Subject: robotic hand for our manipulation arms

We teach robot arms to turn and shift an object inside the grip without putting it down. For this we need a robotic hand with three fingers and an opposed thumb, ten a year. Each of the four fingertips must be able to move in all three directions on its own. The objects are 30 to 60 mm across.

Each finger must hold 0.15 kg at its tip, and the thumb 0.25 kg, for long periods and in any attitude. In short pushes we need about 10 N at each finger's pad and 29 N at the thumb's. Every fingertip must report the contact force and torque in all directions, up to 10 N. The gripping surfaces wear, and we want to renew them without tools.

The hand goes on an ISO 9409-1-50-4-M6 flange: four M6 on a 50 mm circle, a 31.5 H7 recess and a 6 mm dowel. It may weigh 1.2 kg at most. It may stand no more than 260 mm above the flange in any pose, and be no more than 150 mm wide with the fingers at rest. It comes off the arm often, so it must go back on one way only, with a few screws.

We have a 12 V bench supply of 20 A, a USB host, and a stop button with two separate contacts that must cut the power to the drives. The hand works indoors and dry, several hours a day, and it will be driven against things by mistake.

We can spend about 5,000 euros a hand on parts and outside work, with any tooling included.

## Design

**What the fingertips ask of the joints**

A fingertip that moves in three directions needs three driven axes, so four digits need twelve. A finger spreads, bends at its base and bends again near its tip. The thumb lifts, swings sideways and bends.

The lasting load sets the motors' rated torque, which I take as a quarter of stall. The middle finger reaches 114 mm from its base axis. Its 0.15 kg asks 1.47 N × 0.114 m = 0.17 N m, and its own links add about 0.04. The short push sets the stall torque: 10 N at the pad, 100.5 mm out, is 1.0 N m. The thumb pushes against three fingers at once, so its 29 N nearly matches their 30 N.

**A motor in each joint, or tendons**

Tendons would move the motors out of the fingers. But in a finger 20 mm thick a pulley has a radius of 10 mm at most, so 1.0 N m means a pull of at least 100 N. Friction and stretch would also lie between the encoder and the fingertip.

I put a smart servo in each joint and let its case be part of the link. Driver, gears and absolute encoder come in one bought unit, which also suits the budget. Mass rules out one large size throughout: twelve servos of the thumb base's size, at 170 g each, would weigh 2.0 kg. The mixed set weighs about 490 g.

**Torque, axis by axis**

- Finger base and spread: 0.21 N m needed, 0.25 rated, 1.0 at stall. This is the tightest margin in the hand.
- Finger tip: about 0.10 N m needed, 0.25 rated.
- Thumb tip: about 0.20 N m needed, 0.45 rated. Its 1.8 N m stall over 61 mm gives 29.5 N.
- Thumb swing: about 0.28 N m needed, 0.45 rated.
- Thumb base: about 0.5 N m needed, 2.65 rated. The push asks 29 N × 0.137 m = 4.0 N m, and stall is 10.6, which a current limit brings down to 4.2.

A second motor of the thumb tip's class at the thumb's base would give only 1.8 / 0.137 = 13 N. So the base gets a large servo with an aluminium case, and one two-axis servo does swing and tip, with its axes 24 mm apart.

**Three knuckles within 150 mm**

A finger frame is 34.6 mm wide, so the fingers stand at a 38 mm pitch. The outer ones splay by 10 degrees. Over the tips this makes 136 mm.

The spread servos stand under the knuckles, so that spread and base axes cross. A finger held only by the spread servo's horn would load that servo's output bearing with its whole tilting moment. The root saddle therefore reaches round the servo to an idler on its far side. The 1.0 N m becomes a couple of 34 N over 29 mm.

The palm leans at 60 degrees to the flange, and its lower end stands over the tail of the thumb's servo. With the middle finger bent 40 and 50 degrees and the thumb's tip 30, turning the thumb's base from 40 to 56 degrees closes the gap between the pads from 65 to 28 mm.

**Thin frames, short runs**

At ten hands a year no mould for a rigid plastic piece pays back.

- The six finger frames have walls of 2.5 to 2.7 mm, with 1.8 mm under each horn screw. They are milled from glass-filled nylon; I estimate 23 to 31 MPa in them at stall, to be tested.
- Saddles, tail seats and the middle finger's spacer are resin prints, which suit their small ears and lugs.
- Wrist base, palm frame and palm pad are bulkier and are printed in PETG. Three fingers pushing 10 N put about 30 N × 0.123 m = 3.7 N m on the palm's deck where it leaves the wall. A plain section of 91 by 5 mm sees 10 MPa; three ribs carry the moment on into the palm.
- The thumb's brackets are 5052 aluminium sheet, 2 mm for the fork and 1.5 mm for the others, laser-cut, bent and anodised. The cross link is bolted to the back of the fork's web through a 6 mm spacer, which leaves the front free for the swinging servo.

**Feeling force at an affordable price**

Four bought six-axis transducers this small would use up the budget. Instead, each tip has two printed plates, 27 mm across, joined by clear silicone with a 5 mm band showing. A circuit board in each plate carries infrared emitters and receivers, and the light between the boards changes as the silicone yields. The emitters are off in every other frame, so that room light can be subtracted.

Posts at the back of the plates stand 0.7 mm apart. I estimate that they meet past 13 N on the pad. They spare the silicone when the thumb pushes harder, but the reading is then no longer a true one.

A white silicone cap with a 3 mm wall covers a printed core. A bead holds it and six ribs stop it turning, so it pulls off by hand.

**On and off the arm**

An aluminium plate goes on the flange first, with the four M6 bolts and the dowel. The wrist base fits over it like a cup and bears on a 45 degree cone. A rib and a notch allow one position only. Four M3 screws through the rim each clamp a brass sleeve, so that no plastic lies in the clamped joint.

**Power and leads**

Even without the current limit on the thumb's base, all servos stalled draw 9 × 0.88 + 4.4 + 2.8 = 15.1 A. Power enters the palm by an XT60 plug, and one round socket takes USB and the stop button. On the hub board each stop contact holds on one of two switches in series, and each servo lead has its own fuse.

Leads run on the backs of the digits, with slack at each joint; five ties on each finger and three on the thumb hold them. Where the finger joints flex them, servo leads bend at R 9 or more, and the flat sensor ribbons at R 5. The thumb's leads pass under its base servo, and those that go further leave by a ramp in the wrist's rim.

**Order of assembly and service**

The thumb is built first and its servo screwed into the wrist base, partly from inside the cup. The palm frame follows. Each finger is built up on its spread servo and screwed to the deck from behind. The hub board hangs in the pad, which closes the palm with four screws; its leads are long enough for the pad to be lifted with everything plugged in.

**Check against the brief**

Two changes that I ask for under the trade-offs, the guard round the arm and an opening limit that keeps the saddles' screw heads apart, are still missing from the model below, and no hand may be released before they are made.

- Three directions at each tip: met, with twelve axes.
- Objects of 30 to 60 mm: met, by the gap of 28 to 65 mm above.
- Lasting 0.15 and 0.25 kg: to be tested. Every joint stays within the rating I assume, but the finger's base by only 0.04 N m.
- About 10 N at the fingers: to be tested, as it takes the full catalogue stall torque. That gives 9.95 N at the middle one and 10.6 N at the others, less up to 0.4 N where a finger also lifts its own links. If the middle one falls short, its 6 mm spacer must be thinned. Thumb 29 N: to be tested with the base's limit at 1.74 A, as torque follows current only roughly; the tip's servo gives 29.5 N, or about 29.2 N where it also lifts its own tip.
- Force and torque up to 10 N: to be tested.
- Renewal without tools: met, by the pull-off cap.
- Flange: met, by four M6 holes on a 50 mm circle, a 31.48 mm spigot and a 6 mm dowel hole. One way on, few screws: met, with four.
- Mass: not yet shown. I estimate 0.9 to 1.0 kg of 1.2 at most with lightly filled PETG prints, but about 1.1 with solid ones, so their infill must be set and a hand weighed.
- Height: met, 117 + 114 = 231 mm of 260 with the middle finger upright. Width at rest: met, 136 mm of 150.
- Indoors and dry: no sealing needed. Several hours a day: open, until a long run shows how gears and flexing leads wear.
- Driven against things: open. The buyer must give the arm's speed and stopping force; from these the blow on frames, saddles and gears must be worked out, and the arm's limits set.
- Supply: met, 15.1 A of 20 at most. USB: provided for. Stop: to be tested.
- People kept clear of the hand and of a dropped object: missed, until the guard is worked out.
- Cost: not costed. Bought servos, prints, bent sheet and the optical sensors serve it, but prices for all parts, the milled frames and the silicone moulds must be added up before release.

**Trade-offs I accept, except where I ask for a change**

- At its full stall torque the thumb's base would press with 10.6 / 0.032 = 331 N at the fork's web. If the thumb were blocked close in, I would expect the bracket corners to yield locally, and a person's finger caught there would be crushed. So a current limit holds the base to what the push and the thumb's own links ask: 29.5 N × 0.137 m + 0.13 N m = 4.2 N m. In proportion that is 4.4 A × 4.2 / 10.6 = 1.74 A. It is stored in the servo before the thumb is first driven, and the servo runs in its current-based position mode, which keeps to it. That still leaves 4.2 / 0.032 = 131 N at the fork's web, so the guard asked for below must keep hands out as well, and tests must show what this force does to a dummy finger and to the corners.
- Three fingers stalled round a thick handle may bend the deck's end by nearly 2 mm.
- The joints have no brakes, so the grip relaxes when power is cut. The object could then fall on someone or be flung at them, so a guard round the arm's whole reach must hold it in, and keep people out while the arm or the hand has power; it takes room around the arm. Its size waits for the buyer's word on the arm's reach and the room there. Still to be worked out are panels that stop a flung object, and a gate that stays locked until arm and hand are off.
- Neighbouring fingers can touch, and only the controller's limits prevent it. At full opening two saddle screw heads may graze; I don't accept that until their gap is worked out and the opening limit, now 15 degrees, is cut to suit.
- The outer screw holes in the thumb's brackets leave only 0.9 to 1.15 mm of metal at the edge.
- Fully opened, the thumb reaches about 32 mm below the flange's plane, well out in front of it.

design.py (build123d, millimetres) builds the pieces and their assembly, and ends with product, the parts list, where each made piece names the folder of its shop programs. Its other words: bodies: what moves as one, the first standing still; joins: how the copies of a body hold; joints: a tree, each at 0 in the pose drawn; cables: drawn only; order: each copy with the way it comes from, and how far; show: about six seconds of the product at work; stands: false if it is held, hung or bolted down; mounted: what a wall, door or bench holds; yearly: how many are made in a year; spec: the ratings, loads, sizes and flows of such a product; drives: what moves each axis; tools: tool points with their payload. Part 1 of 3:

FILE: design.py
"""ROAM Hand 3: three fingers and an opposed thumb on twelve smart-servo axes, with optical force sensors in the tips."""
import math
from collections import defaultdict

from build123d import *


# ---------------------------------------------------------------- layout
LEAN = 60  # the palm against the wrist's face
KNUCKLE_Y, KNUCKLE_Z = 29, 117  # base axis of the middle finger
FINGER_PITCH, FINGER_DROP, SPLAY = 38, 2.5, 10
THUMB_Y, THUMB_Z = -20, 34  # base axis of the thumb
PLAY, BENT_PLAY = 0.1, 0.15  # a side, where a printed or a bent fork goes over a servo
PRINT_ROOM, LEAD_IN = 0.3, 0.4
RUN = 0.2  # between a horn or idler and its case

# ---------------------------------------------------------------- screws
M2_CLEAR, M25_CLEAR, M3_CLEAR, M6_CLEAR = 2.2, 2.7, 3.4, 6.6
M2_BORE, M25_BORE, M3_BORE, M6_BORE = 4.4, 5.4, 6.2, 11  # counterbores
M2_MEDIUM = 2.4  # ISO 273, where printed holes lie far apart
M2_SINK, M3_SINK = 4.5, 6.75  # ISO 10642 heads
WAFER_D, WAFER_H, WAFER_SINK = 4, 0.7, 0.8  # flat-seated low heads, and the counterbore that hides one
M3_TAP_DRILL, TAPPING_PILOT = 2.5, 1.6
NUT_FLATS, NUT_H = 4, 1.6  # ISO 4032 M2
NUT_ROOM = 0.1
INSERT_WALL, INSERT_SPARE = 0.5, 1
M2_INSERT, M3_INSERT = 4, 5  # lengths

# ---------------------------------------------------------------- leads and what grips them
WIRE_D, HOST_LEAD_D, JUMPER_D, POWER_D = 1.2, 2.4, 1, 2.2
RIBBON_T = 0.5  # a sensor's lead: flat ribbon 3.5 wide, seven AWG 32 wires of 0.04 alloy strands
SLEEVE_D, CUSHION_L = 3, 4  # the braid over a finger's servo lead, and the silicone sleeve that any other lead wears under a tie
SPLICE_D, SPLICE_L = 4, 6  # heat-shrink over the three soldered branches of a finger's Y lead
PLUG_W, PLUG_ROOM = 9.5, 0.75  # JST EHR-3, the widest plug; every way for a lead lets it pass
PLUG_WAY = PLUG_W + 2 * PLUG_ROOM
TIE_W, TIE_T, TIE_HEAD, TIE_ROOM = 1.8, 0.7, 3, 0.2
TIE_BAR, TIE_BAR_R = 1.5, 1.2  # thickness and corners of the printed bar that a tie goes round
TIE_WAY = TIE_BAR + TIE_T + TIE_ROOM

# ---------------------------------------------------------------- finger servo, XC330 size
SERVO_W, SERVO_H, SERVO_NOSE, SERVO_TAIL, SERVO_R = 23, 20, 9.5, 24.5, 1.5
SERVO_HOLE_Y, SERVO_HOLE_Z, SERVO_HOLE_DEPTH = (7.5, -22.5), 8, 6  # 16 x 30 pattern
SERVO_SEAMS = (-6.6, 7.5)
SERVO_CASE_SCREWS, SERVO_CASE_SCREW_Z = (4.7, -19), 8.7
SOCKET_Y, SOCKET_L, SOCKET_W, SOCKET_DEPTH, SOCKET_PITCH = -9, 9.5, 10.4, 4.2, 2.5  # JST EH, three pins
PIN_X, PIN_DEPTH, PIN_L = 6, 1.8, 3.8  # from the rear face and from the side
NOSE_BEVEL, NOSE_BEVEL_X = 1.3, (-8.5, 9.5)
SEAM_W, SEAM_DEPTH = 0.25, 0.15
HORN_OUT = 3
HORN_FACE = SERVO_W / 2 + HORN_OUT
SHAFT_D, SHAFT_L = 6, 5
# horns and idler rings: diameter, thickness, screw circle, holes, thread
SMALL_HORN, MID_HORN, BIG_HORN = (16, HORN_OUT - RUN, 12, 4, 2), (20.5, 3, 16, 8, 2), (26, 4.5, 22, 8, 2.5)
HORN_BOSS_D = 7.8
CAP_BODY, CAP_FLANGE, CAP_SEAT = 7, 9, 1.9  # the cap that holds an idler ring

# ---------------------------------------------------------------- thumb base servo, XM540 size
BIG_W, BIG_H, BIG_NOSE, BIG_TAIL, BIG_CHAMFER = 44, 33.5, 13.75, 44.75, 2.2
BIG_FACE = 24.5
BIG_HOLE_X, BIG_HOLE_Y, BIG_TAIL_HOLE_Z, BIG_HOLE_DEPTH = 8, (-6, -38), 11, 4.5
BIG_SLOT_X, BIG_SLOT_Y, BIG_SLOT = -13, -16, (8.5, 8, 5)  # the way to both bus sockets, behind the cable cover

# ---------------------------------------------------------------- two-axis thumb servo, 2XC430 size
TWIN_W, TWIN_END, TWIN_AXES, TWIN_FACE = 36, 11.25, 24, 19
TWIN_BEVEL, TWIN_STEP_DEPTH, TWIN_STEP_HOLE = 2.5, 2, (11.3, -7.3)
TWIN_SOCKET_X, TWIN_SOCKET_Y = 7, 17

# ---------------------------------------------------------------- finger frames
FRAME_REACH, FRAME_WEB, FRAME_ARM, FRAME_W = 17, 2.5, 2.7, 20
FRAME_GUSSET, FRAME_EDGE, FRAME_EYE = 1.8, 0.8, 6
FRAME_INNER = HORN_FACE + PLAY
FRAME_HALF, FRAME_UNDER, FRAME_HUB = FRAME_INNER + FRAME_ARM, FRAME_REACH - FRAME_WEB, SMALL_HORN[0] / 2
FRAME_TAPER = math.degrees(math.atan2(FRAME_W / 2, FRAME_UNDER) - math.asin(FRAME_HUB / math.hypot(FRAME_W / 2, FRAME_UNDER)))  # of an arm's edges
HORN_GRIP, HORN_BORE = 1.8, 4.8  # arm left under a horn screw, and its counterbore
STOP_H, STOP_W, STOP_FLANK, STOP_Y = 0.7, 2, 4.5, FRAME_HUB + PLAY / 2  # the rib in each arm that stops on the rim of a horn or idler
STOP_FOOT = STOP_W / 2 + math.sqrt(STOP_FLANK ** 2 - (STOP_FLANK - STOP_H) ** 2)
TIE_HOLE_Y, TIE_HOLE_Z = 11, 5
LINK_BOLT_X, LINK_BOLT_Z = 9, 5.5
SEAT_PLATE, SEAT_W, SEAT_FLOOR = 3, 28, 1.4
SEAT_LUG_R, SEAT_GRIP, SEAT_LEAD = 2.2, 1.3, 0.7  # a lug's radius round its screw, its thickness and its lead-in
SEAT_RIB_Z, SEAT_RIB_W, SEAT_RIB_TOP, SEAT_WALL_TOP = 5.3, 2.2, 6.2, 4  # the rib that backs each lug, and the low wall between two ribs
SEAT_H = 2 * (SERVO_HOLE_Z + SEAT_LUG_R)
SEAT_SHELF, SEAT_SHELF_TOP = -12 - TIE_WAY, 8  # for two ties under the servo's back, and no wider than it
SEAT_LEAD_TIE, SEAT_RIBBON_TIE = (5.5, 4), ((SERVO_W - SLEEVE_D) / 2, 6)
SPACER_T, SPACER_W, SPACER_EYE = 6, 26, 7
SADDLE_WALL, SADDLE_EAR, SADDLE_HEEL = 2, 3.2, 2.7  # an ear's thickness and its radius round a screw; the bevel under each end
SADDLE_KEEL, SADDLE_UNDER = SERVO_H / 2 + 8, SERVO_H / 2 + 5.4  # the floor's underside, and the recess in it for the spread servo's horn
SADDLE_RAIL_W, SADDLE_RAIL_END, SADDLE_WAIST, RAIL_SLOT = 28.8, -20, 25.6, (0.8, 1.5)  # the slot in each rail: rim, depth
SADDLE_SWING = 28.3  # radius of its rear corners about the spread axis
SADDLE_CLOCK = 45  # that horn is turned so that two screws share the pull of a grip
SPREAD_W = -SADDLE_UNDER - PLAY - HORN_FACE  # middle of the spread servos under the knuckles
STIRRUP_GAP, STIRRUP_TOP, STIRRUP_BAR = 24, 8, (-4, 2)  # the saddle's loop to the spread servo's idler
STIRRUP_TIE = ((SADDLE_RAIL_W + SLEEVE_D) / 2, 0.5, -32)

# ---------------------------------------------------------------- fingertip
TIP_D, PLATE_H, BAND = 27, 8, 5
SENSOR_H = 2 * PLATE_H + BAND
PLATE_FLOOR, PLATE_BORE = 5.5, 24
FIRST_NUT = {"A": 270, "B": 90}  # where the first of a plate's three nuts lies
SENSOR_PCD, NUT_SLOT_Z, SENSOR_HOLE_DEPTH = 14, 1.8, 4.9
PORT_W, PORT_H, PORT_ANGLE = 4.5, 1.4, 55  # the window in the lip, which the silicone keys into
UNDERCUT = 0.6  # a groove round the foot of the lip, as high as the window, locks the silicone in
BUFFER_X, BUFFER_Y, BUFFER_ROOT, BUFFER_GAP = (6.3, 8.7), (13.8, 16.5), 4.5, 0.7  # posts beside the tabs meet past 13 N on the pad
BAND_BACK = 12.1  # the silicone ends in a flat between the tabs, short of their sockets
PARTS_POCKET_D, PARTS_POCKET = 10.4, 1.3  # for the parts under the board
BOARD_R, BOARD_T, TAB_END = 11.7, 1, 20
LED_RING, RECEIVER_NEST = 6.8, (1, 1.7)  # radius of the emitters and clusters
TAB_SOCKET_Y, TAB_SOCKET_H = 16.6, 2.95  # JST SH, seven pins
CORE_FLANGE, CORE_D, CORE_GRIP, CORE_HOLLOW = 0.8, 21, 1.4, 7
DOME_Z = 12  # centre of the dome over the sensor
BEAD_Z, BEAD_H, BEAD = 2.5, 2, 0.6  # holds the cap on its core
CAP_RIBS, CAP_RIB_W, CAP_RIB_H = 6, 2, 1.2  # keep the cap from turning
TIP_L = SENSOR_H + DOME_Z + TIP_D / 2

# ---------------------------------------------------------------- thumb brackets
# sheet, half the inner width, axis to the web's face, arm width, flange depth
FORK = (2, BIG_FACE + BENT_PLAY, 32, 27, 4.5)
# The cross link hooks round the fork's web from behind, and its flanges end in short ears behind the fork's
CROSS_LINK = (1.5, TWIN_FACE + BENT_PLAY, 29.5, 20, 4.7)
CROSS_TONGUE = (15, 6.5)  # between the fork's flanges they run deeper: half length and depth
LINK = (1.5, TWIN_FACE + BENT_PLAY, 28, 20, 5.5)
SWING_Y = 52  # from the thumb's base axis to its swing axis
ARM_PAST, ARM_CORNER, ARM_NOTCH, FLANGE_CORNER = 2.7, 2, 4.3, 1.5
WINDOW_Y, WINDOW = 17, (9.5, 5.5, 1)
CROSS_BOLT_X, CROSS_BOLT_Z = 5.5, 8  # their heads lie flush in the fork's face, where the servo's corners swing past
CROSS_BACK = SWING_Y - CROSS_LINK[2]
CROSS_SPACER = (19.5, 26.5, FORK[2] - FORK[0] - CROSS_BACK - CROSS_LINK[0])  # fills the room between the two webs, and lies between the bends of each
CROSS_SPACER_EYE, CROSS_TIE_Y = 8, 14
WEB_EYE = 6
FORK_HOLES, FORK_SLOT_X, FORK_SLOT = ((16, 7.5, M25_CLEAR), (11.3, 5.5, M2_CLEAR)), 19.3, (8, 2.5)
LINK_HOLE_X, LINK_HOLE_Z = 12.5, 6

# ---------------------------------------------------------------- palm (x across, y to the fingers, z out of the pad)
FAN_Y = -FINGER_DROP - FINGER_PITCH / math.tan(math.radians(SPLAY))  # where the fingers' lines meet
PALM_SIDE, PALM_END, PALM_STEP, PALM_CORNER = 15, -75, -29, 12  # the side is measured from an outer finger's line
PAD_TOP, PAD_ROUND, PAD_STEP_ROUND, PAD_TIP = 3, 7, 2.5, 2
PALM_SEAM, PALM_WALL, PAD_SKIN, PALM_LIP = -9, 3, 2.5, 2
STILT_H, STILT_W = 7, 5.4  # the spread servos stand off the deck, for their idlers and plugs
DECK = SPREAD_W - SERVO_W / 2 - STILT_H
DECK_T, DECK_SIDE, DECK_END, DECK_CORNER, DECK_EAR, DECK_GRIP = 5, 12, 8.7, 3, 3.8, 2.1
PALM_BACK = DECK - DECK_T
DECK_RIB_X, DECK_RIB_W = (-32, -4.5, 32), 5  # ribs beside the panel connectors carry the stilts' moment on into the palm
POSTS, POST_D, POST_GRIP = ((39.3, -39), (33.5, -66.5)), 10, 5.2
LEAD_WINDOW_X, LEAD_WINDOW = 17, (PLUG_WAY, 12)
BRIDGE_T, BRIDGE_W, BRIDGE_END, SERVO_ROOM = 3, 50, -54, 0.3  # over the thumb servo's tail
LINTEL = -25.5  # the flat roof of the leads' way through that bridge, which prints in one span
NECK_BOLT_X, NECK_BOLT_Y, NECK_GRIP = 17, (-60, -69), 3.5
POWER_AT, HOST_AT = (15, -44), (-17, -44)  # panel connectors
XT60_BODY, XT60_FLANGE, XT60_PITCH, XT60_PANEL = (15.6, 8.2), (28, 9, 3.5), 22, 3
XT60_POLES, XT60_CUP, XT30_POLES = 7.2, 4, 5
GX_THREAD, GX_FLANGE, GX_PANEL, GX_FRONT, GX_BACK, GX_BORE, GX_NUT = 12, 15, 2, 9.5, 6.5, 9.6, 14

# ---------------------------------------------------------------- hub board
HUB_L, HUB_W, HUB_T, HUB_NOTCH = 68, 32, 1.6, (6, 7)
HUB_Y, HUB_Z, HUB_BOSS = -52, -2.6, 6.5
HUB_HOLES = ((31, 12.5), (-31, 12.5), (24, -12.8), (-24, -12.8))
HUB_SIGNAL_PITCH, HUB_SIGNAL_ROW, HUB_BUS_PITCH, HUB_BUS_ROW, HUB_POWER_AT = 11.4, 12.5, 11.1, 6.8, (26.5, -5)
SH_H, EH_H, XT30_H = 4.3, 6, 10.5  # heights of the sockets
HUB_SIGNAL = ("ring", "middle", "host", "thumb", "index")  # JST SH sockets, along the row
HUB_BUS = ("ring", "middle", "thumb base A", "thumb base B", "thumb", "index")  # JST EH sockets

# ---------------------------------------------------------------- wrist
WRIST_D, WRIST_H, WRIST_ROUND, WRIST_BORE = 79.5, 14, 2.5, 32
ARM_PCD, ARM_DOWEL, ARM_GRIP = 50, 6, 3  # ISO 9409-1-50-4-M6
ARM_SPIGOT_D, ARM_SPIGOT_H, ARM_SPIGOT_LEAD, ARM_BORE = 31.48, 3, 0.5, 22  # for that flange's 31.5 H7 recess
ARM_PLATE_D, ARM_PLATE_H, ARM_CONE, ARM_ROOM, ARM_RELIEF = 66, 9, 1.5, 0.2, 0.5  # the plate that the wrist base sits on like a cup
KEY_W, KEY_AT, KEY_ROOM = 8, 32, 0.15  # a rib in the cup and a notch in the plate let the hand go on one way only
CUP_SCREW_Z, CUP_SCREW_ANGLE, CUP_FLAT = 5.5, 25, 0.5  # four screws through the cup's rim, into flats on the plate
LIMITER_D, LIMITER_L = 5, 5  # each screw clamps a brass sleeve on its flat, and no plastic
CUP_THREAD, CUP_DRILL = 6.5, 8
PEDESTAL_W, PEDESTAL_NOSE = 40, -30
NECK_W, NECK_FOOT, NECK_TOP, NECK_STRAP, CHEEK_TIP = 56, 29, -55, 5, -12
TAIL_GRIP, BED_BOSS = 3, 10  # under the thumb servo's screws; two bosses in the bore hold its nose down on the pedestal
CHANNEL_W, CHANNEL_DEPTH = PLUG_WAY, 6  # the thumb's leads run under its servo, above the cup
RAMP_TOP, RAMP_FOOT, RAMP_ROUND = -32, 1, 3  # and leave by a ramp through the rim: where it begins, how high it ends
HEEL_ROOM_Y, HEEL_ROOM_Z = -36.8, 6.5  # a step in the rim takes the cross link's heel as the thumb opens

WRIST = Pos(0, 0, ARM_SPIGOT_H)  # the face of the arm's flange
PALM_ON_WRIST = Pos(0, KNUCKLE_Y, KNUCKLE_Z) * Rot(LEAN, 0, 0)
THUMB_ON_WRIST = Pos(0, THUMB_Y, THUMB_Z) * Rot(0, 0, 180)
PALM, THUMB = WRIST * PALM_ON_WRIST, WRIST * THUMB_ON_WRIST
FINGERS = {name: Pos(side * FINGER_PITCH, -FINGER_DROP * abs(side)) * Rot(0, 0, -side * SPLAY) for name, side in (("index", -1), ("middle", 0), ("ring", 1))}
HUB = Pos(0, HUB_Y, HUB_Z) * Rot(0, 180, 0)
SIDES = (1, -1)
UP = (Align.CENTER, Align.CENTER, Align.MIN)
DOWN = (Align.CENTER, Align.CENTER, Align.MAX)


# ---------------------------------------------------------------- features
def facing(point, way):
    """A place on a face, with z pointing out of it."""
    across = (0, 1, 0) if abs(way[0]) > 0.9 else (1, 0, 0)
    return Location(Plane(origin=point, x_dir=across, z_dir=way))


def lifted(places, z):
    return [place * Pos(0, 0, z) for place in places]


def round_of(diameter, count, start=0, step=None):
    return [Rot(0, 0, start + k * (step or 360 / count)) * Pos(diameter / 2, 0) for k in range(count)]


def bore(places, diameter, depth):
    with Locations(*places):
        Cylinder(diameter / 2, depth, align=DOWN, mode=Mode.SUBTRACT)


def screw_hole(seats, clear, grip, head, rise):
    """A clearance hole under each seat, and room for the head over it."""
    bore(seats, clear, grip)
    bore(lifted(seats, rise), head, rise)


def countersink(seats, grip, clear, head):
    bore(seats, clear, grip)
    with Locations(*seats):
        Cone(clear / 2, head / 2, (head - clear) / 2, align=DOWN, mode=Mode.SUBTRACT)


def block(xs, ys, zs, mode=Mode.ADD):
    with Locations(tuple((a + b) / 2 for a, b in (xs, ys, zs))):
        Box(*(abs(b - a) for a, b in (xs, ys, zs)), mode=mode)


def both(half):
    return (-half, half)


def tie_way(places, blind):
    """The way for a cable tie round a bar. At each place a lead runs along y, and lies on the bar at +z. A blind way is curved, to lead the tie's tip round."""
    with BuildPart(mode=Mode.PRIVATE) as way:
        with BuildSketch(Plane.XZ):
            with Locations((0, SLEEVE_D / 2)):
                outer = Rectangle(SLEEVE_D + 2 * (TIE_WAY - TIE_BAR), 2 * TIE_WAY)
                if blind:
                    fillet(outer.vertices(), TIE_BAR_R + TIE_WAY - TIE_BAR)
                RectangleRounded(SLEEVE_D, 2 * TIE_BAR, TIE_BAR_R, mode=Mode.SUBTRACT)
        extrude(amount=TIE_W / 2 + TIE_ROOM, both=True)
    return [place * way.part for place in places]


def tapped(places, d, depth):
    pitch = {2: 0.4, 2.5: 0.45, 3: 0.5}[d]
    return [{"male": False, "d": d, "pitch": pitch, "from": spot(p), "to": spot(p * Pos(0, 0, -depth))} for p in places]


def spot(place, *point):
    return [round(v, 3) for v in (place * Pos(*point) if point else place).position]


def heading(place, *way):
    return [round(v, 5) for v in ((place * Pos(*way)).position - place.position).normalized()]


# ---------------------------------------------------------------- screws, nuts and inserts
def make_pan_screw(length, head_d=4):
    with BuildPart() as screw:
        Cylinder(head_d / 2, 1.6, align=UP)
        fillet(screw.edges().sort_by(Axis.Z)[-1], 0.85)
        Cylinder(1, length, align=DOWN)
        with Locations((0, 0, 1.6)):
            Box(2, 0.5, 1, align=DOWN, mode=Mode.SUBTRACT)
            Box(0.5, 2, 1, align=DOWN, mode=Mode.SUBTRACT)
    return screw.part


def make_socket_screw(d, length, head_d, head_h, key, crown):
    with BuildPart() as screw:
        Cylinder(head_d / 2, head_h, align=UP)
        fillet(screw.edges().sort_by(Axis.Z)[-1], crown)
        Cylinder(d / 2, length, align=DOWN)
        with BuildSketch(Plane.XY.offset(head_h)):
            RegularPolygon(key / 2, 6, major_radius=False)
        extrude(amount=-0.55 * head_h, mode=Mode.SUBTRACT)
    return screw.part


def make_sunk_screw(d, length, key):
    with BuildPart() as screw:
        Cone(d / 2, 1.12 * d, 0.62 * d, align=DOWN)
        Cylinder(d / 2, length, align=DOWN)
        with BuildSketch():
            RegularPolygon(key / 2, 6, major_radius=False)
        extrude(amount=-0.4 * d, mode=Mode.SUBTRACT)
    return screw.part


def make_wafer_screw(length):
    with BuildPart() as screw:
        Cylinder(WAFER_D / 2, WAFER_H, align=UP)
        fillet(screw.edges().sort_by(Axis.Z)[-1], 0.3)
        Cylinder(1, length, align=DOWN)
        Box(1.6, 0.4, WAFER_H, align=UP, mode=Mode.SUBTRACT)
        Box(0.4, 1.6, WAFER_H, align=UP, mode=Mode.SUBTRACT)
    return screw.part


def make_nut():
    with BuildPart() as nut:
        with BuildSketch():
            RegularPolygon(NUT_FLATS / 2, 6, major_radius=False)
            Circle(1, mode=Mode.SUBTRACT)
        extrude(amount=NUT_H)
    return nut.part


def make_insert(d, length):
    with BuildPart() as insert:
        Cylinder(d / 2 + INSERT_WALL, length, align=DOWN)
        Cylinder(d / 2, length, align=DOWN, mode=Mode.SUBTRACT)
    return insert.part


def make_limiter():
    with BuildPart() as sleeve:
        Cylinder(LIMITER_D / 2, LIMITER_L, align=DOWN)
        bore([Pos()], M3_CLEAR, LIMITER_L)
    return sleeve.part


def make_cable_tie(width, depth, corner=0.0, head_turn=0):
    """Drawn tight round a sleeved lead that runs along y, and the bar of that width and depth which it lies on at +z."""
    radius = SLEEVE_D / 2
    with BuildPart() as tie:
        with BuildSketch(Plane.XZ) as loop:
            with BuildLine():
                Polyline((-radius, 0), (-radius, radius + depth), (width - radius, radius + depth), (radius, 0))
                ThreePointArc((radius, 0), (0, -radius), (-radius, 0))
            held = make_face()
            if corner:
                held = fillet(loop.vertices().group_by(Axis.Y)[-1], corner)
            offset(amount=TIE_T)
            add(held, mode=Mode.SUBTRACT)
        extrude(amount=TIE_W / 2, both=True)
        with Locations(Rot(0, head_turn, 0) * Pos(0, 0, -radius - TIE_T / 2)):
            Box(TIE_HEAD, TIE_HEAD, TIE_HEAD, align=DOWN)
    return tie.part


# ---------------------------------------------------------------- servos (axis along x, horn at +x, nose to +y)
def servo_holes(side, half=SERVO_W / 2, ys=SERVO_HOLE_Y, zs=both(SERVO_HOLE_Z)):
    return [facing((side * half, y, z), (side, 0, 0)) for y in ys for z in zs]


def on_axis(side, half):
    return facing((side * half, 0, 0), (side, 0, 0))


def horn_holes(size):
    return round_of(size[2], size[3])


def make_finger_servo():
    middle = (SERVO_NOSE - SERVO_TAIL) / 2
    with BuildPart() as case:
        with BuildSketch(Plane.YZ):
            with Locations((middle, 0)):
                RectangleRounded(SERVO_NOSE + SERVO_TAIL, SERVO_H, SERVO_R)
        extrude(amount=SERVO_W / 2, both=True)
        for x in SERVO_SEAMS:  # rear cover, motor case, gear cover
            with BuildSketch(Plane.YZ.offset(x)):
                with Locations((middle, 0)):
                    Rectangle(2 * SERVO_TAIL, 2 * SERVO_H)
                    RectangleRounded(SERVO_NOSE + SERVO_TAIL - 2 * SEAM_DEPTH, SERVO_H - 2 * SEAM_DEPTH, SERVO_R, mode=Mode.SUBTRACT)
            extrude(amount=SEAM_W / 2, both=True, mode=Mode.SUBTRACT)
        for side in SIDES:
            top, x = side * SERVO_H / 2, -SERVO_W / 2
            floor = top - side * SOCKET_DEPTH
            block((x, x + SOCKET_L), (SOCKET_Y - SOCKET_W / 2, SOCKET_Y + SOCKET_W / 2), (floor, top), Mode.SUBTRACT)
            block((x + 3.9, x + SOCKET_L - 0.3), (SOCKET_Y - 4.9, SOCKET_Y + 4.9), (floor, top - side * 0.1))  # the socket's shroud
            block((x, x + 7.7), (SOCKET_Y - 3.8, SOCKET_Y + 3.8), (floor + side * 0.6, top), Mode.SUBTRACT)
            with Locations(*[(x + PIN_X, SOCKET_Y + k * SOCKET_PITCH, top - side * PIN_DEPTH) for k in (-1, 0, 1)]):
                Box(PIN_L, 0.7, 0.7)
            bore(servo_holes(side), TAPPING_PILOT, SERVO_HOLE_DEPTH)
            with BuildSketch(Plane.YZ.offset(NOSE_BEVEL_X[0])):  # the bevel on the nose's edge
                with Locations((SERVO_NOSE, top)):
                    RegularPolygon(NOSE_BEVEL, 4)
            extrude(amount=NOSE_BEVEL_X[1] - NOSE_BEVEL_X[0], mode=Mode.SUBTRACT)
        case_screws = servo_holes(1, ys=SERVO_CASE_SCREWS, zs=both(SERVO_CASE_SCREW_Z))
        bore(case_screws, 3.6, 1.4)
        with Locations(*lifted(case_screws, -0.3)):
            Cylinder(1.2, 1.2, align=DOWN)
        bore([on_axis(1, SERVO_W / 2)], SHAFT_D + 0.06, SHAFT_L)
        bore([on_axis(-1, SERVO_W / 2)], TAPPING_PILOT, SERVO_HOLE_DEPTH)
        bore([facing((-9.8, SERVO_NOSE, 0), (0, 1, 0))], 1.2, 0.6)  # status lamp
    return case.part


def big_side_holes(side, ys=BIG_HOLE_Y):
    return [facing((x, y, side * BIG_H / 2), (0, 0, side)) for x in both(BIG_HOLE_X) for y in ys]


def big_tail_holes(zs=both(BIG_TAIL_HOLE_Z)):
    return [facing((x, -BIG_TAIL, z), (0, -1, 0)) for x in both(BIG_HOLE_X) for z in zs]


def horn_seat(place, size, driven):
    """The recess in a case for a horn and its shaft, or for an idler ring and its screw."""
    bore([place], size[0] + 0.6, size[1] + RUN)
    bore(lifted([place], -size[1] - RUN), SHAFT_D + 0.06 if driven else size[4], SHAFT_L)


def make_thumb_base_servo():
    with BuildPart() as case:
        block(both(BIG_W / 2), (-BIG_TAIL, BIG_NOSE), both(BIG_H / 2))
        chamfer(case.edges().filter_by(Axis.X), BIG_CHAMFER)
        chamfer(case.faces().filter_by(Axis.X).edges(), 0.4)
        for side in SIDES:
            horn_seat(on_axis(side, BIG_FACE), BIG_HORN, side > 0)
            countersink(big_side_holes(side), BIG_HOLE_DEPTH, 2.5, 3.1)
            with Locations(facing((BIG_SLOT_X, BIG_SLOT_Y, side * BIG_H / 2), (0, 0, side))):
                Box(*BIG_SLOT, align=DOWN, mode=Mode.SUBTRACT)
            edge = BIG_SLOT_Y + BIG_SLOT[1] / 2 + 1.5  # seam of the cable cover
            block((-BIG_W / 2, BIG_SLOT_X + BIG_SLOT[0] / 2), (edge, edge + SEAM_W), (side * (BIG_H / 2 - SEAM_DEPTH), side * BIG_H), Mode.SUBTRACT)
        bore(big_tail_holes(), 2.5, BIG_HOLE_DEPTH)
        bore([facing((BIG_HOLE_X, BIG_NOSE, 10), (0, 1, 0))], 2.5, 2)  # status lamp
    return case.part


TWIN_SWING = {side: facing((0, 0, side * TWIN_FACE), (0, 0, side)) for side in SIDES}
TWIN_TIP = {side: Pos(0, TWIN_AXES) * on_axis(side, TWIN_FACE) for side in SIDES}


def make_two_axis_servo():
    half, nose = TWIN_W / 2, TWIN_AXES + TWIN_END
    with BuildPart() as case:
        with BuildSketch():
            with Locations((0, TWIN_AXES / 2)):
                outline = Rectangle(TWIN_W, TWIN_AXES + 2 * TWIN_END)
            chamfer(outline.vertices(), TWIN_BEVEL)
        extrude(amount=half, both=True)
        chamfer([e for e in case.edges().filter_by(Axis.X)], 1.3)
        for side in SIDES:
            horn_seat(TWIN_SWING[side], MID_HORN, side > 0)
            horn_seat(TWIN_TIP[side], MID_HORN, side > 0)
            with BuildSketch(Plane.XY.offset(side * half)):  # the step behind the horn
                with Locations((0, -TWIN_END)):
                    RectangleRounded(28, 11.6, 3)
                with Locations(*[(x, -0.2) for x in both(14.4)]):  # latch windows
                    Rectangle(2.6, 3.8)
                with Locations(*[(x, TWIN_AXES) for x in both(15.3)]):
                    Circle(1)
            extrude(amount=-side * TWIN_STEP_DEPTH, mode=Mode.SUBTRACT)
            bore([facing((x, TWIN_STEP_HOLE[1], side * (half - TWIN_STEP_DEPTH)), (0, 0, side)) for x in both(TWIN_STEP_HOLE[0])], 2, 4)
            with BuildSketch(Plane.XY.offset(side * half)):  # seams of the cover
                with Locations((0, TWIN_AXES - 0.6)):
                    Rectangle(19, SEAM_W)
                for way in SIDES:
                    with Locations((way * 15.6, 13.3)):
                        Rectangle(6.6, SEAM_W, rotation=-way * 38)
            extrude(amount=-side * SEAM_DEPTH, mode=Mode.SUBTRACT)
            for way in SIDES:
                block((way * 13.5, way * half), (nose - 3.5, nose), (side * 8, side * 13), Mode.SUBTRACT)
                bore([facing((way * 11.5, nose, side * 15), (0, 1, 0))], 1.5, 1)
            for z in (4.5, 13):
                block(both(half), (nose - SEAM_DEPTH, nose), (side * z, side * (z - SEAM_W)), Mode.SUBTRACT)
            bore([facing((half, 29.7, side * 17), (1, 0, 0))], 3.6, 2)  # case screw
            with Locations((side * TWIN_SOCKET_X, TWIN_SOCKET_Y, -half)):
                Box(SOCKET_W, SOCKET_DEPTH, 6, align=UP, mode=Mode.SUBTRACT)
    return case.part


def make_horn(size, boss=0.0, bolt=0.0):
    """A servo's output: the disc on its shaft. z = 0 is the face that a bracket sits on."""
    diameter, thick, _, _, thread = size
    with BuildPart() as horn:
        Cylinder(diameter / 2, thick, align=DOWN)
        chamfer(horn.edges().sort_by(Axis.Z)[-1], 0.3)
        Cylinder(SHAFT_D / 2, thick + SHAFT_L, align=DOWN)
        bore(horn_holes(size), thread, thick)
        if boss:
            Cylinder(HORN_BOSS_D / 2, boss, align=UP)
            chamfer(horn.edges().sort_by(Axis.Z)[-1], 0.3)
        if bolt:
            bore([Pos(0, 0, boss)], 3, bolt)
        else:  # the cross-head centre screw
            with BuildSketch(Plane.XY.offset(boss)):
                Circle(2.7)
                Circle(2.45, mode=Mode.SUBTRACT)
                Rectangle(2.8, 0.6)
                Rectangle(0.6, 2.8)
            extrude(amount=-0.7, mode=Mode.SUBTRACT)
        if size is MID_HORN:  # the pair of ticks that marks its middle position
            with Locations(*[(x, diameter / 2, 0) for x in both(0.8)]):
                Box(0.5, 1.6, 0.5, align=DOWN, mode=Mode.SUBTRACT)
            bore(round_of(10, 2, 45, 90), 1, 0.4)  # index pits beside the boss
    return horn.part


def make_idler_ring(size):
    diameter, thick, _, _, thread = size
    with BuildPart() as ring:
        Cylinder(diameter / 2, thick, align=DOWN)
        chamfer(ring.edges().sort_by(Axis.Z)[-1], 0.3)
        bore([Pos()], CAP_BODY + 0.06, thick)
        bore([Pos()], CAP_FLANGE + 0.2, 1)
        bore(horn_holes(size), thread, thick)
    return ring.part


def make_idler_cap(size):
    _, thick, _, _, thread = size
    with BuildPart() as cap:
        with Locations((0, 0, -RUN)):
            Cylinder(CAP_BODY / 2, thick, align=DOWN)
            Cylinder(CAP_FLANGE / 2, 0.75, align=DOWN)
        screw_hole([Pos(0, 0, -CAP_SEAT)], thread + 0.2, thick, 2 * thread + 0.4, CAP_SEAT)
        block((0, CAP_FLANGE), both(1), (-1.2, 0), Mode.SUBTRACT)  # cable slot
    return cap.part


# ---------------------------------------------------------------- finger frames (as their servo lies)
FRAME_SEATS = [on_axis(side, FRAME_INNER + HORN_GRIP) * hole for side in SIDES for hole in horn_holes(SMALL_HORN)]
SENSOR = Rot(-90, 0, 0)  # a sensor on a web: z along the digit, y to its back


def link_bolts(y, way):
    return [facing((x, y, z), (0, way, 0)) for x in both(LINK_BOLT_X) for z in both(LINK_BOLT_Z)]


def sensor_holes(first):
    return round_of(SENSOR_PCD, 3, first)


def under_sensor(first, reach, web):
    return [Pos(0, reach) * SENSOR * hole * Pos(0, 0, -web) * Rot(180, 0, 0) for hole in sensor_holes(first)]


ARM_EDGE = Rot(-FRAME_TAPER, 0, 0) * Pos(0, 0, -FRAME_HUB)  # where an arm's back edge leaves its hub; y runs along that edge
_, ARM_TIE_Y, ARM_TIE_RISE = spot(ARM_EDGE.inverse(), 0, TIE_HOLE_Y, -TIE_HOLE_Z)
ARM_TIE = ARM_EDGE * Pos(FRAME_HALF - SLEEVE_D / 2, ARM_TIE_Y, -SLEEVE_D / 2) * Rot(0, 0, 180)  # through the hole and round the edge
ARM_TIE_BAR = (FRAME_ARM, ARM_TIE_RISE - 0.6)


def hinge_frame():
    with BuildPart() as frame:
        with BuildSketch(Plane.YZ):
            (_, y, z), half = spot(ARM_EDGE), FRAME_W / 2
            with BuildLine():
                Polyline((y, z), (FRAME_UNDER, -half), (FRAME_REACH, -half), (FRAME_REACH, half), (FRAME_UNDER, half), (y, -z))
                ThreePointArc((y, -z), (-FRAME_HUB, 0), (y, z))
            make_face()
        extrude(amount=FRAME_HALF, both=True)
        chamfer(frame.edges().filter_by(Axis.Z).group_by(Axis.Y)[-1], FRAME_EDGE)
        with BuildSketch() as gap:
            with Locations((0, FRAME_UNDER)):
                Rectangle(2 * FRAME_INNER, 2 * FRAME_REACH, align=(Align.CENTER, Align.MAX))
            chamfer(gap.vertices().group_by(Axis.Y)[-1], FRAME_GUSSET)
            with Locations(*[(x, -FRAME_HUB) for x in both(FRAME_INNER)]):  # lead-in at the arms' tips
                RegularPolygon(LEAD_IN, 4)
        extrude(amount=FRAME_W, both=True, mode=Mode.SUBTRACT)
        with BuildSketch(Plane.XZ.offset(-STOP_Y)):
            with GridLocations(2 * FRAME_INNER - STOP_H, 1, 2, 1):
                Rectangle(STOP_H, 2 * STOP_FOOT)
            with GridLocations(2 * (FRAME_INNER - STOP_FLANK), 2 * STOP_FOOT, 2, 2):
                Circle(STOP_FLANK, mode=Mode.SUBTRACT)
        extrude(amount=STOP_Y - FRAME_UNDER)
        screw_hole(FRAME_SEATS, M2_CLEAR, HORN_GRIP, HORN_BORE, FRAME_ARM)
        for side in SIDES:
            bore([on_axis(side, FRAME_HALF)], FRAME_EYE, FRAME_ARM)
            bore(servo_holes(side, FRAME_HALF, [TIE_HOLE_Y], both(TIE_HOLE_Z)), M2_CLEAR, FRAME_ARM)
    return frame.part


LINK_INSERTS = link_bolts(FRAME_REACH, 1)
TIP_WEB_SEATS = [seat for first in FIRST_NUT.values() for seat in under_sensor(first, FRAME_REACH, FRAME_WEB)]  # the sensor may stand on either plate


def make_base_frame():
    with BuildPart() as frame:
        add(hinge_frame())
        bore(LINK_INSERTS, 2 + 2 * INSERT_WALL, FRAME_WEB)
    return frame.part


def make_tip_frame():
    with BuildPart() as frame:
        add(hinge_frame())
        bore(TIP_WEB_SEATS, M2_CLEAR, FRAME_WEB)
    return frame.part


SEAT_TO_AXIS = SEAT_PLATE + SERVO_TAIL
SEAT_SEATS = [Pos(0, SEAT_TO_AXIS) * hole for side in SIDES for hole in servo_holes(side, SERVO_W / 2 + SEAT_GRIP, SERVO_HOLE_Y[1:])]


def seat_ties(side):
    """Under the shelf: the servo lead crosses it toward -side, and the ribbon runs along its edge at +side."""
    under = SEAT_SHELF - SLEEVE_D / 2
    return Pos(-side * SEAT_LEAD_TIE[0], SEAT_LEAD_TIE[1], under) * Rot(0, 0, 90), Pos(side * SEAT_RIBBON_TIE[0], SEAT_RIBBON_TIE[1], under) * Rot(0, 0, 90 + side * 90)


def make_tail_seat():
    """A plate under the tip servo's tail, with four thin lugs for the case's screws; a rib steps down from each lug to the plate's edge.

    The lugs are dressed to a push fit on the case, so that their screws bend nothing."""
    inner, screw_y = SERVO_W / 2, SEAT_TO_AXIS + SERVO_HOLE_Y[1]
    with BuildPart() as seat:
        block(both(SEAT_W / 2), (0, SEAT_WALL_TOP), both(SEAT_H / 2))
        chamfer(seat.edges().filter_by(Axis.Z).group_by(Axis.Y)[0], (SEAT_W - SPACER_W) / 2)
        for side in SIDES:
            block(both(SEAT_W), (SEAT_PLATE, SEAT_WALL_TOP), (side * SERVO_HOLE_Z, side * SEAT_H), Mode.SUBTRACT)
        with BuildSketch(Plane.YZ):  # ribs
            with Locations(*[(SEAT_PLATE, z) for z in both(SEAT_RIB_Z)]):
                Rectangle(SEAT_RIB_TOP - SEAT_PLATE, SEAT_RIB_W, align=(Align.MIN, Align.CENTER))
        extrude(amount=SEAT_W / 2, both=True)
        with BuildSketch(Plane.YZ):  # lugs
            with Locations(*[(screw_y, z) for z in both(SERVO_HOLE_Z)]):
                Circle(SEAT_LUG_R)
                Rectangle(screw_y - SEAT_PLATE, 2 * SEAT_LUG_R, align=(Align.MAX, Align.CENTER))
        extrude(amount=inner + SEAT_GRIP, both=True)
        with BuildSketch():  # the way for the servo, with its lead-in
            top = screw_y + SEAT_LUG_R
            Polygon((-inner, SEAT_PLATE), (inner, SEAT_PLATE), (inner, top - SEAT_LEAD), (inner + 2 * SEAT_LEAD, top + SEAT_LEAD), (-inner - 2 * SEAT_LEAD, top + SEAT_LEAD), (-inner, top - SEAT_LEAD), align=None)
        extrude(amount=SEAT_H, both=True, mode=Mode.SUBTRACT)
        block(both(SERVO_W / 2), (0, SEAT_PLATE), (SEAT_SHELF, 0))
        block(both(SERVO_W / 2), (0, SEAT_SHELF_TOP), (SEAT_SHELF, -SEAT_H / 2 - LEAD_IN))
        screw_hole(SEAT_SEATS, M2_CLEAR, SEAT_GRIP, WAFER_D + 2 * PLAY, SEAT_PLATE)
        screw_hole(link_bolts(SEAT_FLOOR, 1), M2_MEDIUM, SEAT_FLOOR, M2_BORE, SEAT_PLATE)
        add(tie_way([tie for side in SIDES for tie in seat_ties(side)], blind=True), mode=Mode.SUBTRACT)
    return seat.part


def make_finger_spacer():
    with BuildPart() as spacer:
        block(both(SPACER_W / 2), (0, SPACER_T), both(FRAME_W / 2))
        bore(link_bolts(SPACER_T, 1), M2_MEDIUM, SPACER_T)
        bore([facing((0, SPACER_T, 0), (0, 1, 0))], SPACER_EYE, SPACER_T)
    return spacer.part


SADDLE_HALF = SERVO_W / 2 + SADDLE_WALL
SADDLE_SIDE_SEATS = [hole for side in SIDES for hole in servo_holes(side, SADDLE_HALF, zs=[-SERVO_HOLE_Z])]
SADDLE_HORN_SEATS = [Rot(0, 0, SADDLE_CLOCK) * seat for seat in lifted(horn_holes(SMALL_HORN), -SERVO_H / 2 - WAFER_SINK)]
SPREAD = Pos(0, 0, SPREAD_W) * Rot(0, -90, 0)  # a spread servo under its knuckle, horn up
STIRRUP_SEATS = [SPREAD * seat for seat in FRAME_SEATS[SMALL_HORN[3]:]]
STIRRUP_TIES = {side: Pos(side * STIRRUP_TIE[0], *STIRRUP_TIE[1:]) * Rot(0, 0, 90 - side * 90) * Rot(0, -90, 0) for side in SIDES}


def stirrup():
    """Goes round the spread servo to its idler, so that horn and idler share the finger's tilting moment."""
    bar = SPREAD_W - HORN_FACE - PLAY
    with BuildPart() as loop:
        with BuildSketch(Plane.YZ):
            Polygon((STIRRUP_BAR[0], bar - FRAME_ARM), (STIRRUP_BAR[1], bar - FRAME_ARM), (STIRRUP_BAR[1], bar), (STIRRUP_TOP, -SADDLE_KEEL),
                    (STIRRUP_TOP, -SERVO_H / 2), (STIRRUP_BAR[0], -SERVO_H / 2), align=None)
        extrude(amount=SADDLE_RAIL_W / 2, both=True)
        with BuildSketch(Plane.XZ) as gap:
            with Locations((0, bar)):
                Rectangle(STIRRUP_GAP, -SADDLE_KEEL - bar, align=(Align.CENTER, Align.MIN))
            fillet(gap.vertices().group_by(Axis.Y)[0], 1.5)
            fillet(gap.vertices().group_by(Axis.Y)[-1], 0.5)
        extrude(amount=SERVO_H, both=True, mode=Mode.SUBTRACT)
        with Locations((0, 0, bar)):
            Cone(SMALL_HORN[0] / 2, SMALL_HORN[0] / 2 - LEAD_IN, LEAD_IN, align=DOWN)
            with Locations((0, 0, -LEAD_IN)):
                Cylinder(SMALL_HORN[0] / 2, FRAME_ARM - LEAD_IN, align=DOWN)
        screw_hole(STIRRUP_SEATS, M2_CLEAR, HORN_GRIP, M2_BORE, FRAME_ARM)
        bore([facing((0, 0, bar), (0, 0, 1))], FRAME_EYE, FRAME_ARM)
        add(tie_way(STIRRUP_TIES.values(), blind=False), mode=Mode.SUBTRACT)
    return loop.part


def make_root_saddle():
    """Its ears are dressed to a push fit on the servo's case, so that their screws bend nothing."""
    floor, top, window = -SERVO_H / 2, SADDLE_EAR - SERVO_HOLE_Z, [SOCKET_Y + y for y in both(PLUG_WAY / 2)]
    front, rear = SERVO_HOLE_Y[0] + SADDLE_EAR, SERVO_HOLE_Y[1] - SADDLE_EAR
    with BuildPart() as saddle:
        with BuildSketch(Plane.YZ) as side_view:
            Polygon((rear, top), (rear, floor), (rear + SADDLE_HEEL, -SADDLE_KEEL), (front - SADDLE_HEEL, -SADDLE_KEEL), (front, floor), (front, top), align=None)
            fillet(side_view.vertices().group_by(Axis.Y)[-1], SADDLE_EAR)
        extrude(amount=SADDLE_HALF, both=True)
        block(both(SADDLE_RAIL_W / 2), (SADDLE_RAIL_END, SOCKET_Y), (-SADDLE_KEEL, top))
        block(both(SERVO_W / 2), both(2 * SERVO_TAIL), (floor, 0), Mode.SUBTRACT)
        chamfer([e for e in saddle.edges().filter_by(Axis.Y).group_by(Axis.Z)[-1] if abs(e.center().X) < SERVO_W / 2 + PLAY], LEAD_IN)
        with BuildSketch(Plane.YZ):  # room for horn and idler
            Circle(SMALL_HORN[0] / 2 + PRINT_ROOM)
        extrude(amount=SADDLE_RAIL_W, both=True, mode=Mode.SUBTRACT)
        add(stirrup())
        block(both(SADDLE_RAIL_W / 2 - RAIL_SLOT[0]), (SADDLE_RAIL_END + RAIL_SLOT[0], SOCKET_Y), (top - RAIL_SLOT[1], 0), Mode.SUBTRACT)
        # The walls are open at the base servo's socket, so that its plug goes in and out with the finger fitted; the deep floor runs through
        block(both(SADDLE_RAIL_W), window, (floor, 0), Mode.SUBTRACT)
        with BuildSketch(Plane.XY.offset(floor)):
            with Locations(*[(x, SOCKET_Y) for x in both(SADDLE_WAIST)]):
                RectangleRounded(SADDLE_WAIST, PLUG_W - 1, 1.5)
        extrude(amount=-SADDLE_KEEL - floor, mode=Mode.SUBTRACT)
        chamfer([e for e in saddle.edges().filter_by(Axis.Y).filter_by_position(Axis.Z, floor, floor) if abs(abs(e.center().X) - SADDLE_WAIST / 2) < PLAY / 2], LEAD_IN)
        with BuildSketch(Plane.XY.offset(-SADDLE_UNDER)):  # the horn slides in from the front, and the round end centres it
            way = SMALL_HORN[0] + 2 * PLAY
            SlotCenterPoint((0, front), (0, 0), way)
            with Locations((0, front - SADDLE_HEEL)):
                RegularPolygon(way / 2 + 2 * LEAD_IN, 4)
                Rectangle(way + 4 * LEAD_IN, way, align=(Align.CENTER, Align.MIN))
        extrude(amount=SADDLE_UNDER - SADDLE_KEEL, mode=Mode.SUBTRACT)
        Cylinder(SADDLE_SWING, -2 * DECK, mode=Mode.INTERSECT)  # the rear corners clear the palm as the finger spreads
        screw_hole(SADDLE_SIDE_SEATS, M2_CLEAR, SADDLE_WALL, M2_BORE, SADDLE_WALL)
        screw_hole(SADDLE_HORN_SEATS, M2_CLEAR, SADDLE_UNDER, M2_BORE, WAFER_SINK)
    return saddle.part


# ---------------------------------------------------------------- fingertip (z along the digit, y to its back)
def board_outline(room=0.0):
    with BuildSketch() as outline:
        RegularPolygon(BOARD_R + room, 6)
        Rectangle(BOARD_R + room, TAB_END, align=(Align.CENTER, Align.MIN))
        fillet(outline.vertices().group_by(Axis.Y)[-1], 1)
    return outline.sketch

def sensor_plate(first_nut, port):
    with BuildPart() as plate:
        Cylinder(TIP_D / 2, PLATE_H, align=UP)
        bore([Pos(0, 0, PLATE_H)], PLATE_BORE, PLATE_H - PLATE_FLOOR)
        bore([Pos(0, 0, PLATE_FLOOR + PORT_H)], PLATE_BORE + 2 * UNDERCUT, PORT_H)
        for side in SIDES:
            xs = [side * x for x in BUFFER_X]
            block(xs, (SENSOR_PCD / 2, BUFFER_Y[1]), (0, BUFFER_ROOT))
            block(xs, BUFFER_Y, (0, (SENSOR_H - BUFFER_GAP) / 2))
        block(both(BOARD_R / 2 + PRINT_ROOM), (0, TIP_D), (PLATE_FLOOR, PLATE_H), Mode.SUBTRACT)  # keys the board by its tab
        bore([Pos(0, 0, PLATE_FLOOR)], PARTS_POCKET_D, PARTS_POCKET)
        with BuildSketch(Plane.XY.offset(NUT_SLOT_Z)):
            with Locations(*sensor_holes(first_nut)):
                RegularPolygon((NUT_FLATS + NUT_ROOM) / 2, 6, major_radius=False)
                Rectangle(TIP_D / 2, NUT_FLATS + NUT_ROOM, align=(Align.MIN, Align.CENTER))
        extrude(amount=NUT_H + NUT_ROOM, mode=Mode.SUBTRACT)
        bore(lifted(sensor_holes(first_nut), SENSOR_HOLE_DEPTH), M2_CLEAR, SENSOR_HOLE_DEPTH)
        with Locations(Rot(0, 0, port) * Pos(TIP_D / 2, 0, PLATE_FLOOR)):
            Box(5, PORT_W, PORT_H, align=UP, mode=Mode.SUBTRACT)
    return plate.part


def make_sensor_plate_a():
    return sensor_plate(FIRST_NUT["A"], 270 + PORT_ANGLE)


def make_sensor_plate_b():
    return sensor_plate(FIRST_NUT["B"], 270 - PORT_ANGLE)


def make_sensor_board():
    with BuildPart() as board:
        extrude(board_outline(), amount=BOARD_T)
    return board.part


TURNED_OVER = Pos(0, 0, SENSOR_H) * Rot(0, 180, 0)  # a sensor's upper half


def sensor_halves():
    """Plate A below and plate B above, each with its board."""
    board = Pos(0, 0, PLATE_FLOOR) * make_sensor_board()
    return [make_sensor_plate_a(), board, TURNED_OVER * make_sensor_plate_b(), TURNED_OVER * board]


def pouring_room():
    """Between the floors of the two plates."""
    with BuildPart() as room:
        with Locations((0, 0, SENSOR_H / 2)):
            Cylinder(TIP_D / 2, SENSOR_H - 2 * PLATE_FLOOR)
        block(both(TIP_D), (BAND_BACK, TIP_D), (0, SENSOR_H), Mode.SUBTRACT)
    return room.part


def make_elastomer():
    halves = sensor_halves()
    with BuildPart() as layer:
        add(pouring_room())
        add(halves, mode=Mode.SUBTRACT)
    return layer.part


def dome(radius, foot):
    with BuildSketch(Plane.XZ) as half:
        with BuildLine():
            Polyline((0, DOME_Z + radius), (0, foot), (radius, foot), (radius, DOME_Z))
            RadiusArc((radius, DOME_Z), (0, DOME_Z + radius), -radius)
        make_face()
    return half.sketch


def core_skin():
    """The core's outside, with the grooves that the cap's bead and ribs sit in."""
    with BuildPart() as skin:
        revolve(dome(CORE_D / 2, 0), Axis.Z)
        with BuildSketch(Plane.XZ):
            Polygon((CORE_D / 2, BEAD_Z - BEAD), (CORE_D / 2, BEAD_Z + BEAD_H), (CORE_D / 2 - BEAD, BEAD_Z + BEAD_H - BEAD / 2), (CORE_D / 2 - BEAD, BEAD_Z), align=None)
        revolve(axis=Axis.Z, mode=Mode.SUBTRACT)
        with BuildSketch(Plane.XY.offset(BEAD_Z + BEAD)):
            with Locations(*round_of(CORE_D, CAP_RIBS, 180 / CAP_RIBS)):
                RectangleRounded(2 * CAP_RIB_H, CAP_RIB_W, 0.5)
        extrude(amount=TIP_D, mode=Mode.SUBTRACT)
    return skin.part


CORE_SEATS = lifted(sensor_holes(0), CORE_GRIP)


def make_tip_core():
    with BuildPart() as core:
        add(core_skin())
        Cylinder(TIP_D / 2, CORE_FLANGE, align=UP)
        screw_hole(CORE_SEATS, M2_CLEAR, CORE_GRIP, M2_BORE, TIP_D)
        revolve(dome(CORE_HOLLOW / 2, 0), Axis.Z, mode=Mode.SUBTRACT)
    return core.part


def make_tip_cap():
    with BuildPart() as cap:
        revolve(dome(TIP_D / 2, CORE_FLANGE), Axis.Z)
        add(core_skin(), mode=Mode.SUBTRACT)
    return cap.part


# ---------------------------------------------------------------- thumb brackets (axis along x, web to +y), bent at one thickness inside
def arm_holes(size):
    return round_of(size[2], 5, -90, 45)


def bracket_seats(sizes, horn):
    return [on_axis(side, sizes[1] + sizes[0]) * hole for side in SIDES for hole in arm_holes(horn)]


def arm_outline(sizes, horn, window):
    """An arm seen along its axis, as far as the web's face."""
    _, _, reach, width, _ = sizes
    with BuildSketch() as arm:
        with Locations((-ARM_PAST, 0)):
            Rectangle(reach + ARM_PAST, width, align=(Align.MIN, Align.CENTER))
        Circle(ARM_NOTCH, mode=Mode.SUBTRACT)
        with Locations((-ARM_PAST, 0)):
            Rectangle(2 * ARM_PAST, 2 * ARM_NOTCH, mode=Mode.SUBTRACT)
        fillet(arm.vertices().group_by(Axis.X)[0], ARM_CORNER)
        with Locations(*arm_holes(horn)):
            Circle(horn[4] / 2 + 0.1, mode=Mode.SUBTRACT)
        if window:
            with Locations((WINDOW_Y, 0)):
                RectangleRounded(*WINDOW, mode=Mode.SUBTRACT)
    return arm.sketch


def channel(half, reach, end, sheet):
    """The section of a sheet bent to a U: the web's face at y = reach, the legs' ends at y = end."""
    with BuildSketch() as section:
        for inset, mode in ((0, Mode.ADD), (sheet, Mode.SUBTRACT)):
            with Locations((0, reach - inset)):
                RectangleRounded(2 * (half - inset), 4 * reach, 2 * sheet - inset, align=(Align.CENTER, Align.MAX), mode=mode)
        with Locations((0, end)):
            Rectangle(4 * half, 4 * reach, align=(Align.CENTER, Align.MAX), mode=Mode.SUBTRACT)
    return section.sketch


def flange_steps(sizes, tongue):
    """Half the length and the depth of a bracket's flanges, and of the tongue in their middle if they have one."""
    sheet, inner, _, _, flange = sizes
    return [(inner - sheet, flange), *([tongue] if tongue else [])]


def bracket(sizes, horn, window, web_cuts, tongue=None):
    sheet, inner, reach, width, _ = sizes
    with BuildPart() as flanged_web:
        extrude(Plane.ZY * channel(width / 2 + 2 * sheet, reach, reach / 2, sheet), amount=inner - sheet, both=True)
        with BuildSketch():
            with Locations((0, reach)):
                for half, depth in flange_steps(sizes, tongue):
                    RectangleRounded(2 * half, 2 * depth, FLANGE_CORNER)
        extrude(amount=width, both=True, mode=Mode.INTERSECT)
    with BuildPart() as part:
        extrude(channel(inner + sheet, reach, -ARM_PAST, sheet), amount=width / 2, both=True)
        extrude(Plane.YZ * arm_outline(sizes, horn, window), amount=2 * inner, both=True, mode=Mode.INTERSECT)
        add(flanged_web.part)
        extrude(Plane.XZ.offset(-reach) * web_cuts, amount=sheet, dir=(0, -1, 0), mode=Mode.SUBTRACT)
    return part.part


def cross_bolts(y, way):
    return [facing((x, y, z), (0, way, 0)) for x in both(CROSS_BOLT_X) for z in both(CROSS_BOLT_Z)]


def fork_web():
    with BuildSketch() as cuts:
        for x, z, diameter in FORK_HOLES:
            with GridLocations(2 * x, 2 * z, 2, 2):
                Circle(diameter / 2)
        with GridLocations(2 * FORK_SLOT_X, 1, 2, 1):
            SlotOverall(*FORK_SLOT, rotation=90)
    return cuts.sketch


def cross_web():
    with BuildSketch() as cuts:
        with GridLocations(2 * CROSS_BOLT_Z, 2 * CROSS_BOLT_X, 2, 2):
            Circle(M2_CLEAR / 2)
        Circle(WEB_EYE / 2)
    return cuts.sketch


def tip_web():
    with BuildSketch() as cuts:
        with Locations(*sensor_holes(-FIRST_NUT["B"])):
            Circle(M2_CLEAR / 2)
        with GridLocations(2 * LINK_HOLE_X, 2 * LINK_HOLE_Z, 2, 2):
            Circle(M2_CLEAR / 2)
        Circle(WEB_EYE / 2)
    return cuts.sketch


def make_thumb_fork():
    with BuildPart() as fork:
        add(bracket(FORK, BIG_HORN, False, fork_web()))
        countersink(cross_bolts(FORK[2], 1), FORK[0], M2_CLEAR, M2_SINK)
    return fork.part


def make_cross_link():
    return bracket(CROSS_LINK, MID_HORN, True, cross_web(), CROSS_TONGUE)


CROSS_SPACER_HOLES = [Pos(x, y, CROSS_SPACER[2]) for x in both(CROSS_BOLT_X) for y in both(CROSS_BOLT_Z)]


def cross_spacer_outline():
    with BuildSketch() as outline:
        RectangleRounded(*CROSS_SPACER[:2], FLANGE_CORNER)
        Circle(CROSS_SPACER_EYE / 2, mode=Mode.SUBTRACT)
    return outline.sketch


def make_cross_spacer():
    with BuildPart() as spacer:
        extrude(cross_spacer_outline(), amount=CROSS_SPACER[2])
        bore(CROSS_SPACER_HOLES, M2_CLEAR, CROSS_SPACER[2])
    return spacer.part


def make_thumb_tip_bracket():
    return bracket(LINK, MID_HORN, True, tip_web())


# A tie goes through an arm's window, round the strip beside it and the lead on that strip's edge
STRIP_TIE_BAR = (LINK[0], (LINK[3] - WINDOW[1]) / 2)
TIED_LEAD = (LINK[1] + SLEEVE_D / 2, WINDOW_Y, -LINK[3] / 2 - SLEEVE_D / 2)


# ---------------------------------------------------------------- palm
THUMB_IN_PALM = PALM.inverse() * THUMB
POST_SPOTS = [Pos(side * x, y) for x, y in POSTS for side in SIDES]
POST_SEATS = [post * facing((0, 0, PALM_SEAM - POST_GRIP), (0, 0, -1)) for post in POST_SPOTS]
NECK_INSERTS = [facing((x, y, PALM_BACK), (0, 0, -1)) for x in both(NECK_BOLT_X) for y in NECK_BOLT_Y]
BRIDGE_SEATS = [THUMB_IN_PALM * hole for hole in lifted(big_side_holes(1, BIG_HOLE_Y[1:]), BRIDGE_T)]
DECK_SEATS = [SPREAD * hole for hole in servo_holes(-1, SERVO_W / 2 + STILT_H + DECK_GRIP)]
HUB_INSERTS = [HUB * Pos(x, y) for x, y in HUB_HOLES]
POWER = facing((*POWER_AT, PALM_BACK + XT60_PANEL), (0, 0, -1))
POWER_SEATS = [POWER * Pos(x, 0, XT60_PANEL) for x in both(XT60_PITCH / 2)]
HOST = facing((*HOST_AT, PALM_BACK + GX_PANEL), (0, 0, -1))


def fan(side, end, corner):
    """The wedge between two lines that run beside the outer fingers, from y = end on."""
    slope = math.tan(math.radians(SPLAY))
    half = lambda y: (y - FAN_Y) * slope + side / math.cos(math.radians(SPLAY))
    with BuildSketch() as wedge:
        Polygon((-half(end), end), (half(end), end), (half(2 * DECK_END), 2 * DECK_END), (-half(2 * DECK_END), 2 * DECK_END), align=None)
        fillet(wedge.vertices().group_by(Axis.Y)[0], corner)
    return wedge.sketch


def deck_plan():
    with BuildSketch() as outline:
        add(fan(DECK_SIDE, PALM_END, PALM_CORNER))
        with Locations((0, FAN_Y)):
            Circle(DECK_END - FAN_Y, mode=Mode.INTERSECT)
        fillet([v for v in outline.vertices() if v.Y > 0 and abs(v.X) > 1], DECK_CORNER)
    return Pos(0, 0, PALM_BACK) * outline.sketch


def behind_fingers(inset):
    """All that lies clear of the servos' tails as the fingers spread."""
    with BuildSketch() as clear:
        with Locations((0, PALM_STEP - inset)):
            Rectangle(3 * FINGER_PITCH, -PALM_END, align=(Align.CENTER, Align.MAX))
        with Locations(FINGERS["index"], FINGERS["ring"]):
            Circle(inset - PALM_STEP, mode=Mode.SUBTRACT)
    return clear.sketch


def palm_plan(z, inset=0.0):
    with BuildSketch() as outline:
        add(fan(PALM_SIDE - inset, PALM_END + inset, PALM_CORNER - inset))
        add(behind_fingers(inset), mode=Mode.INTERSECT)
        fillet([outline.vertices().sort_by(Axis.X)[k] for k in (0, -1)], max(PAD_TIP - inset, 0.5))
    return Pos(0, 0, z) * outline.sketch
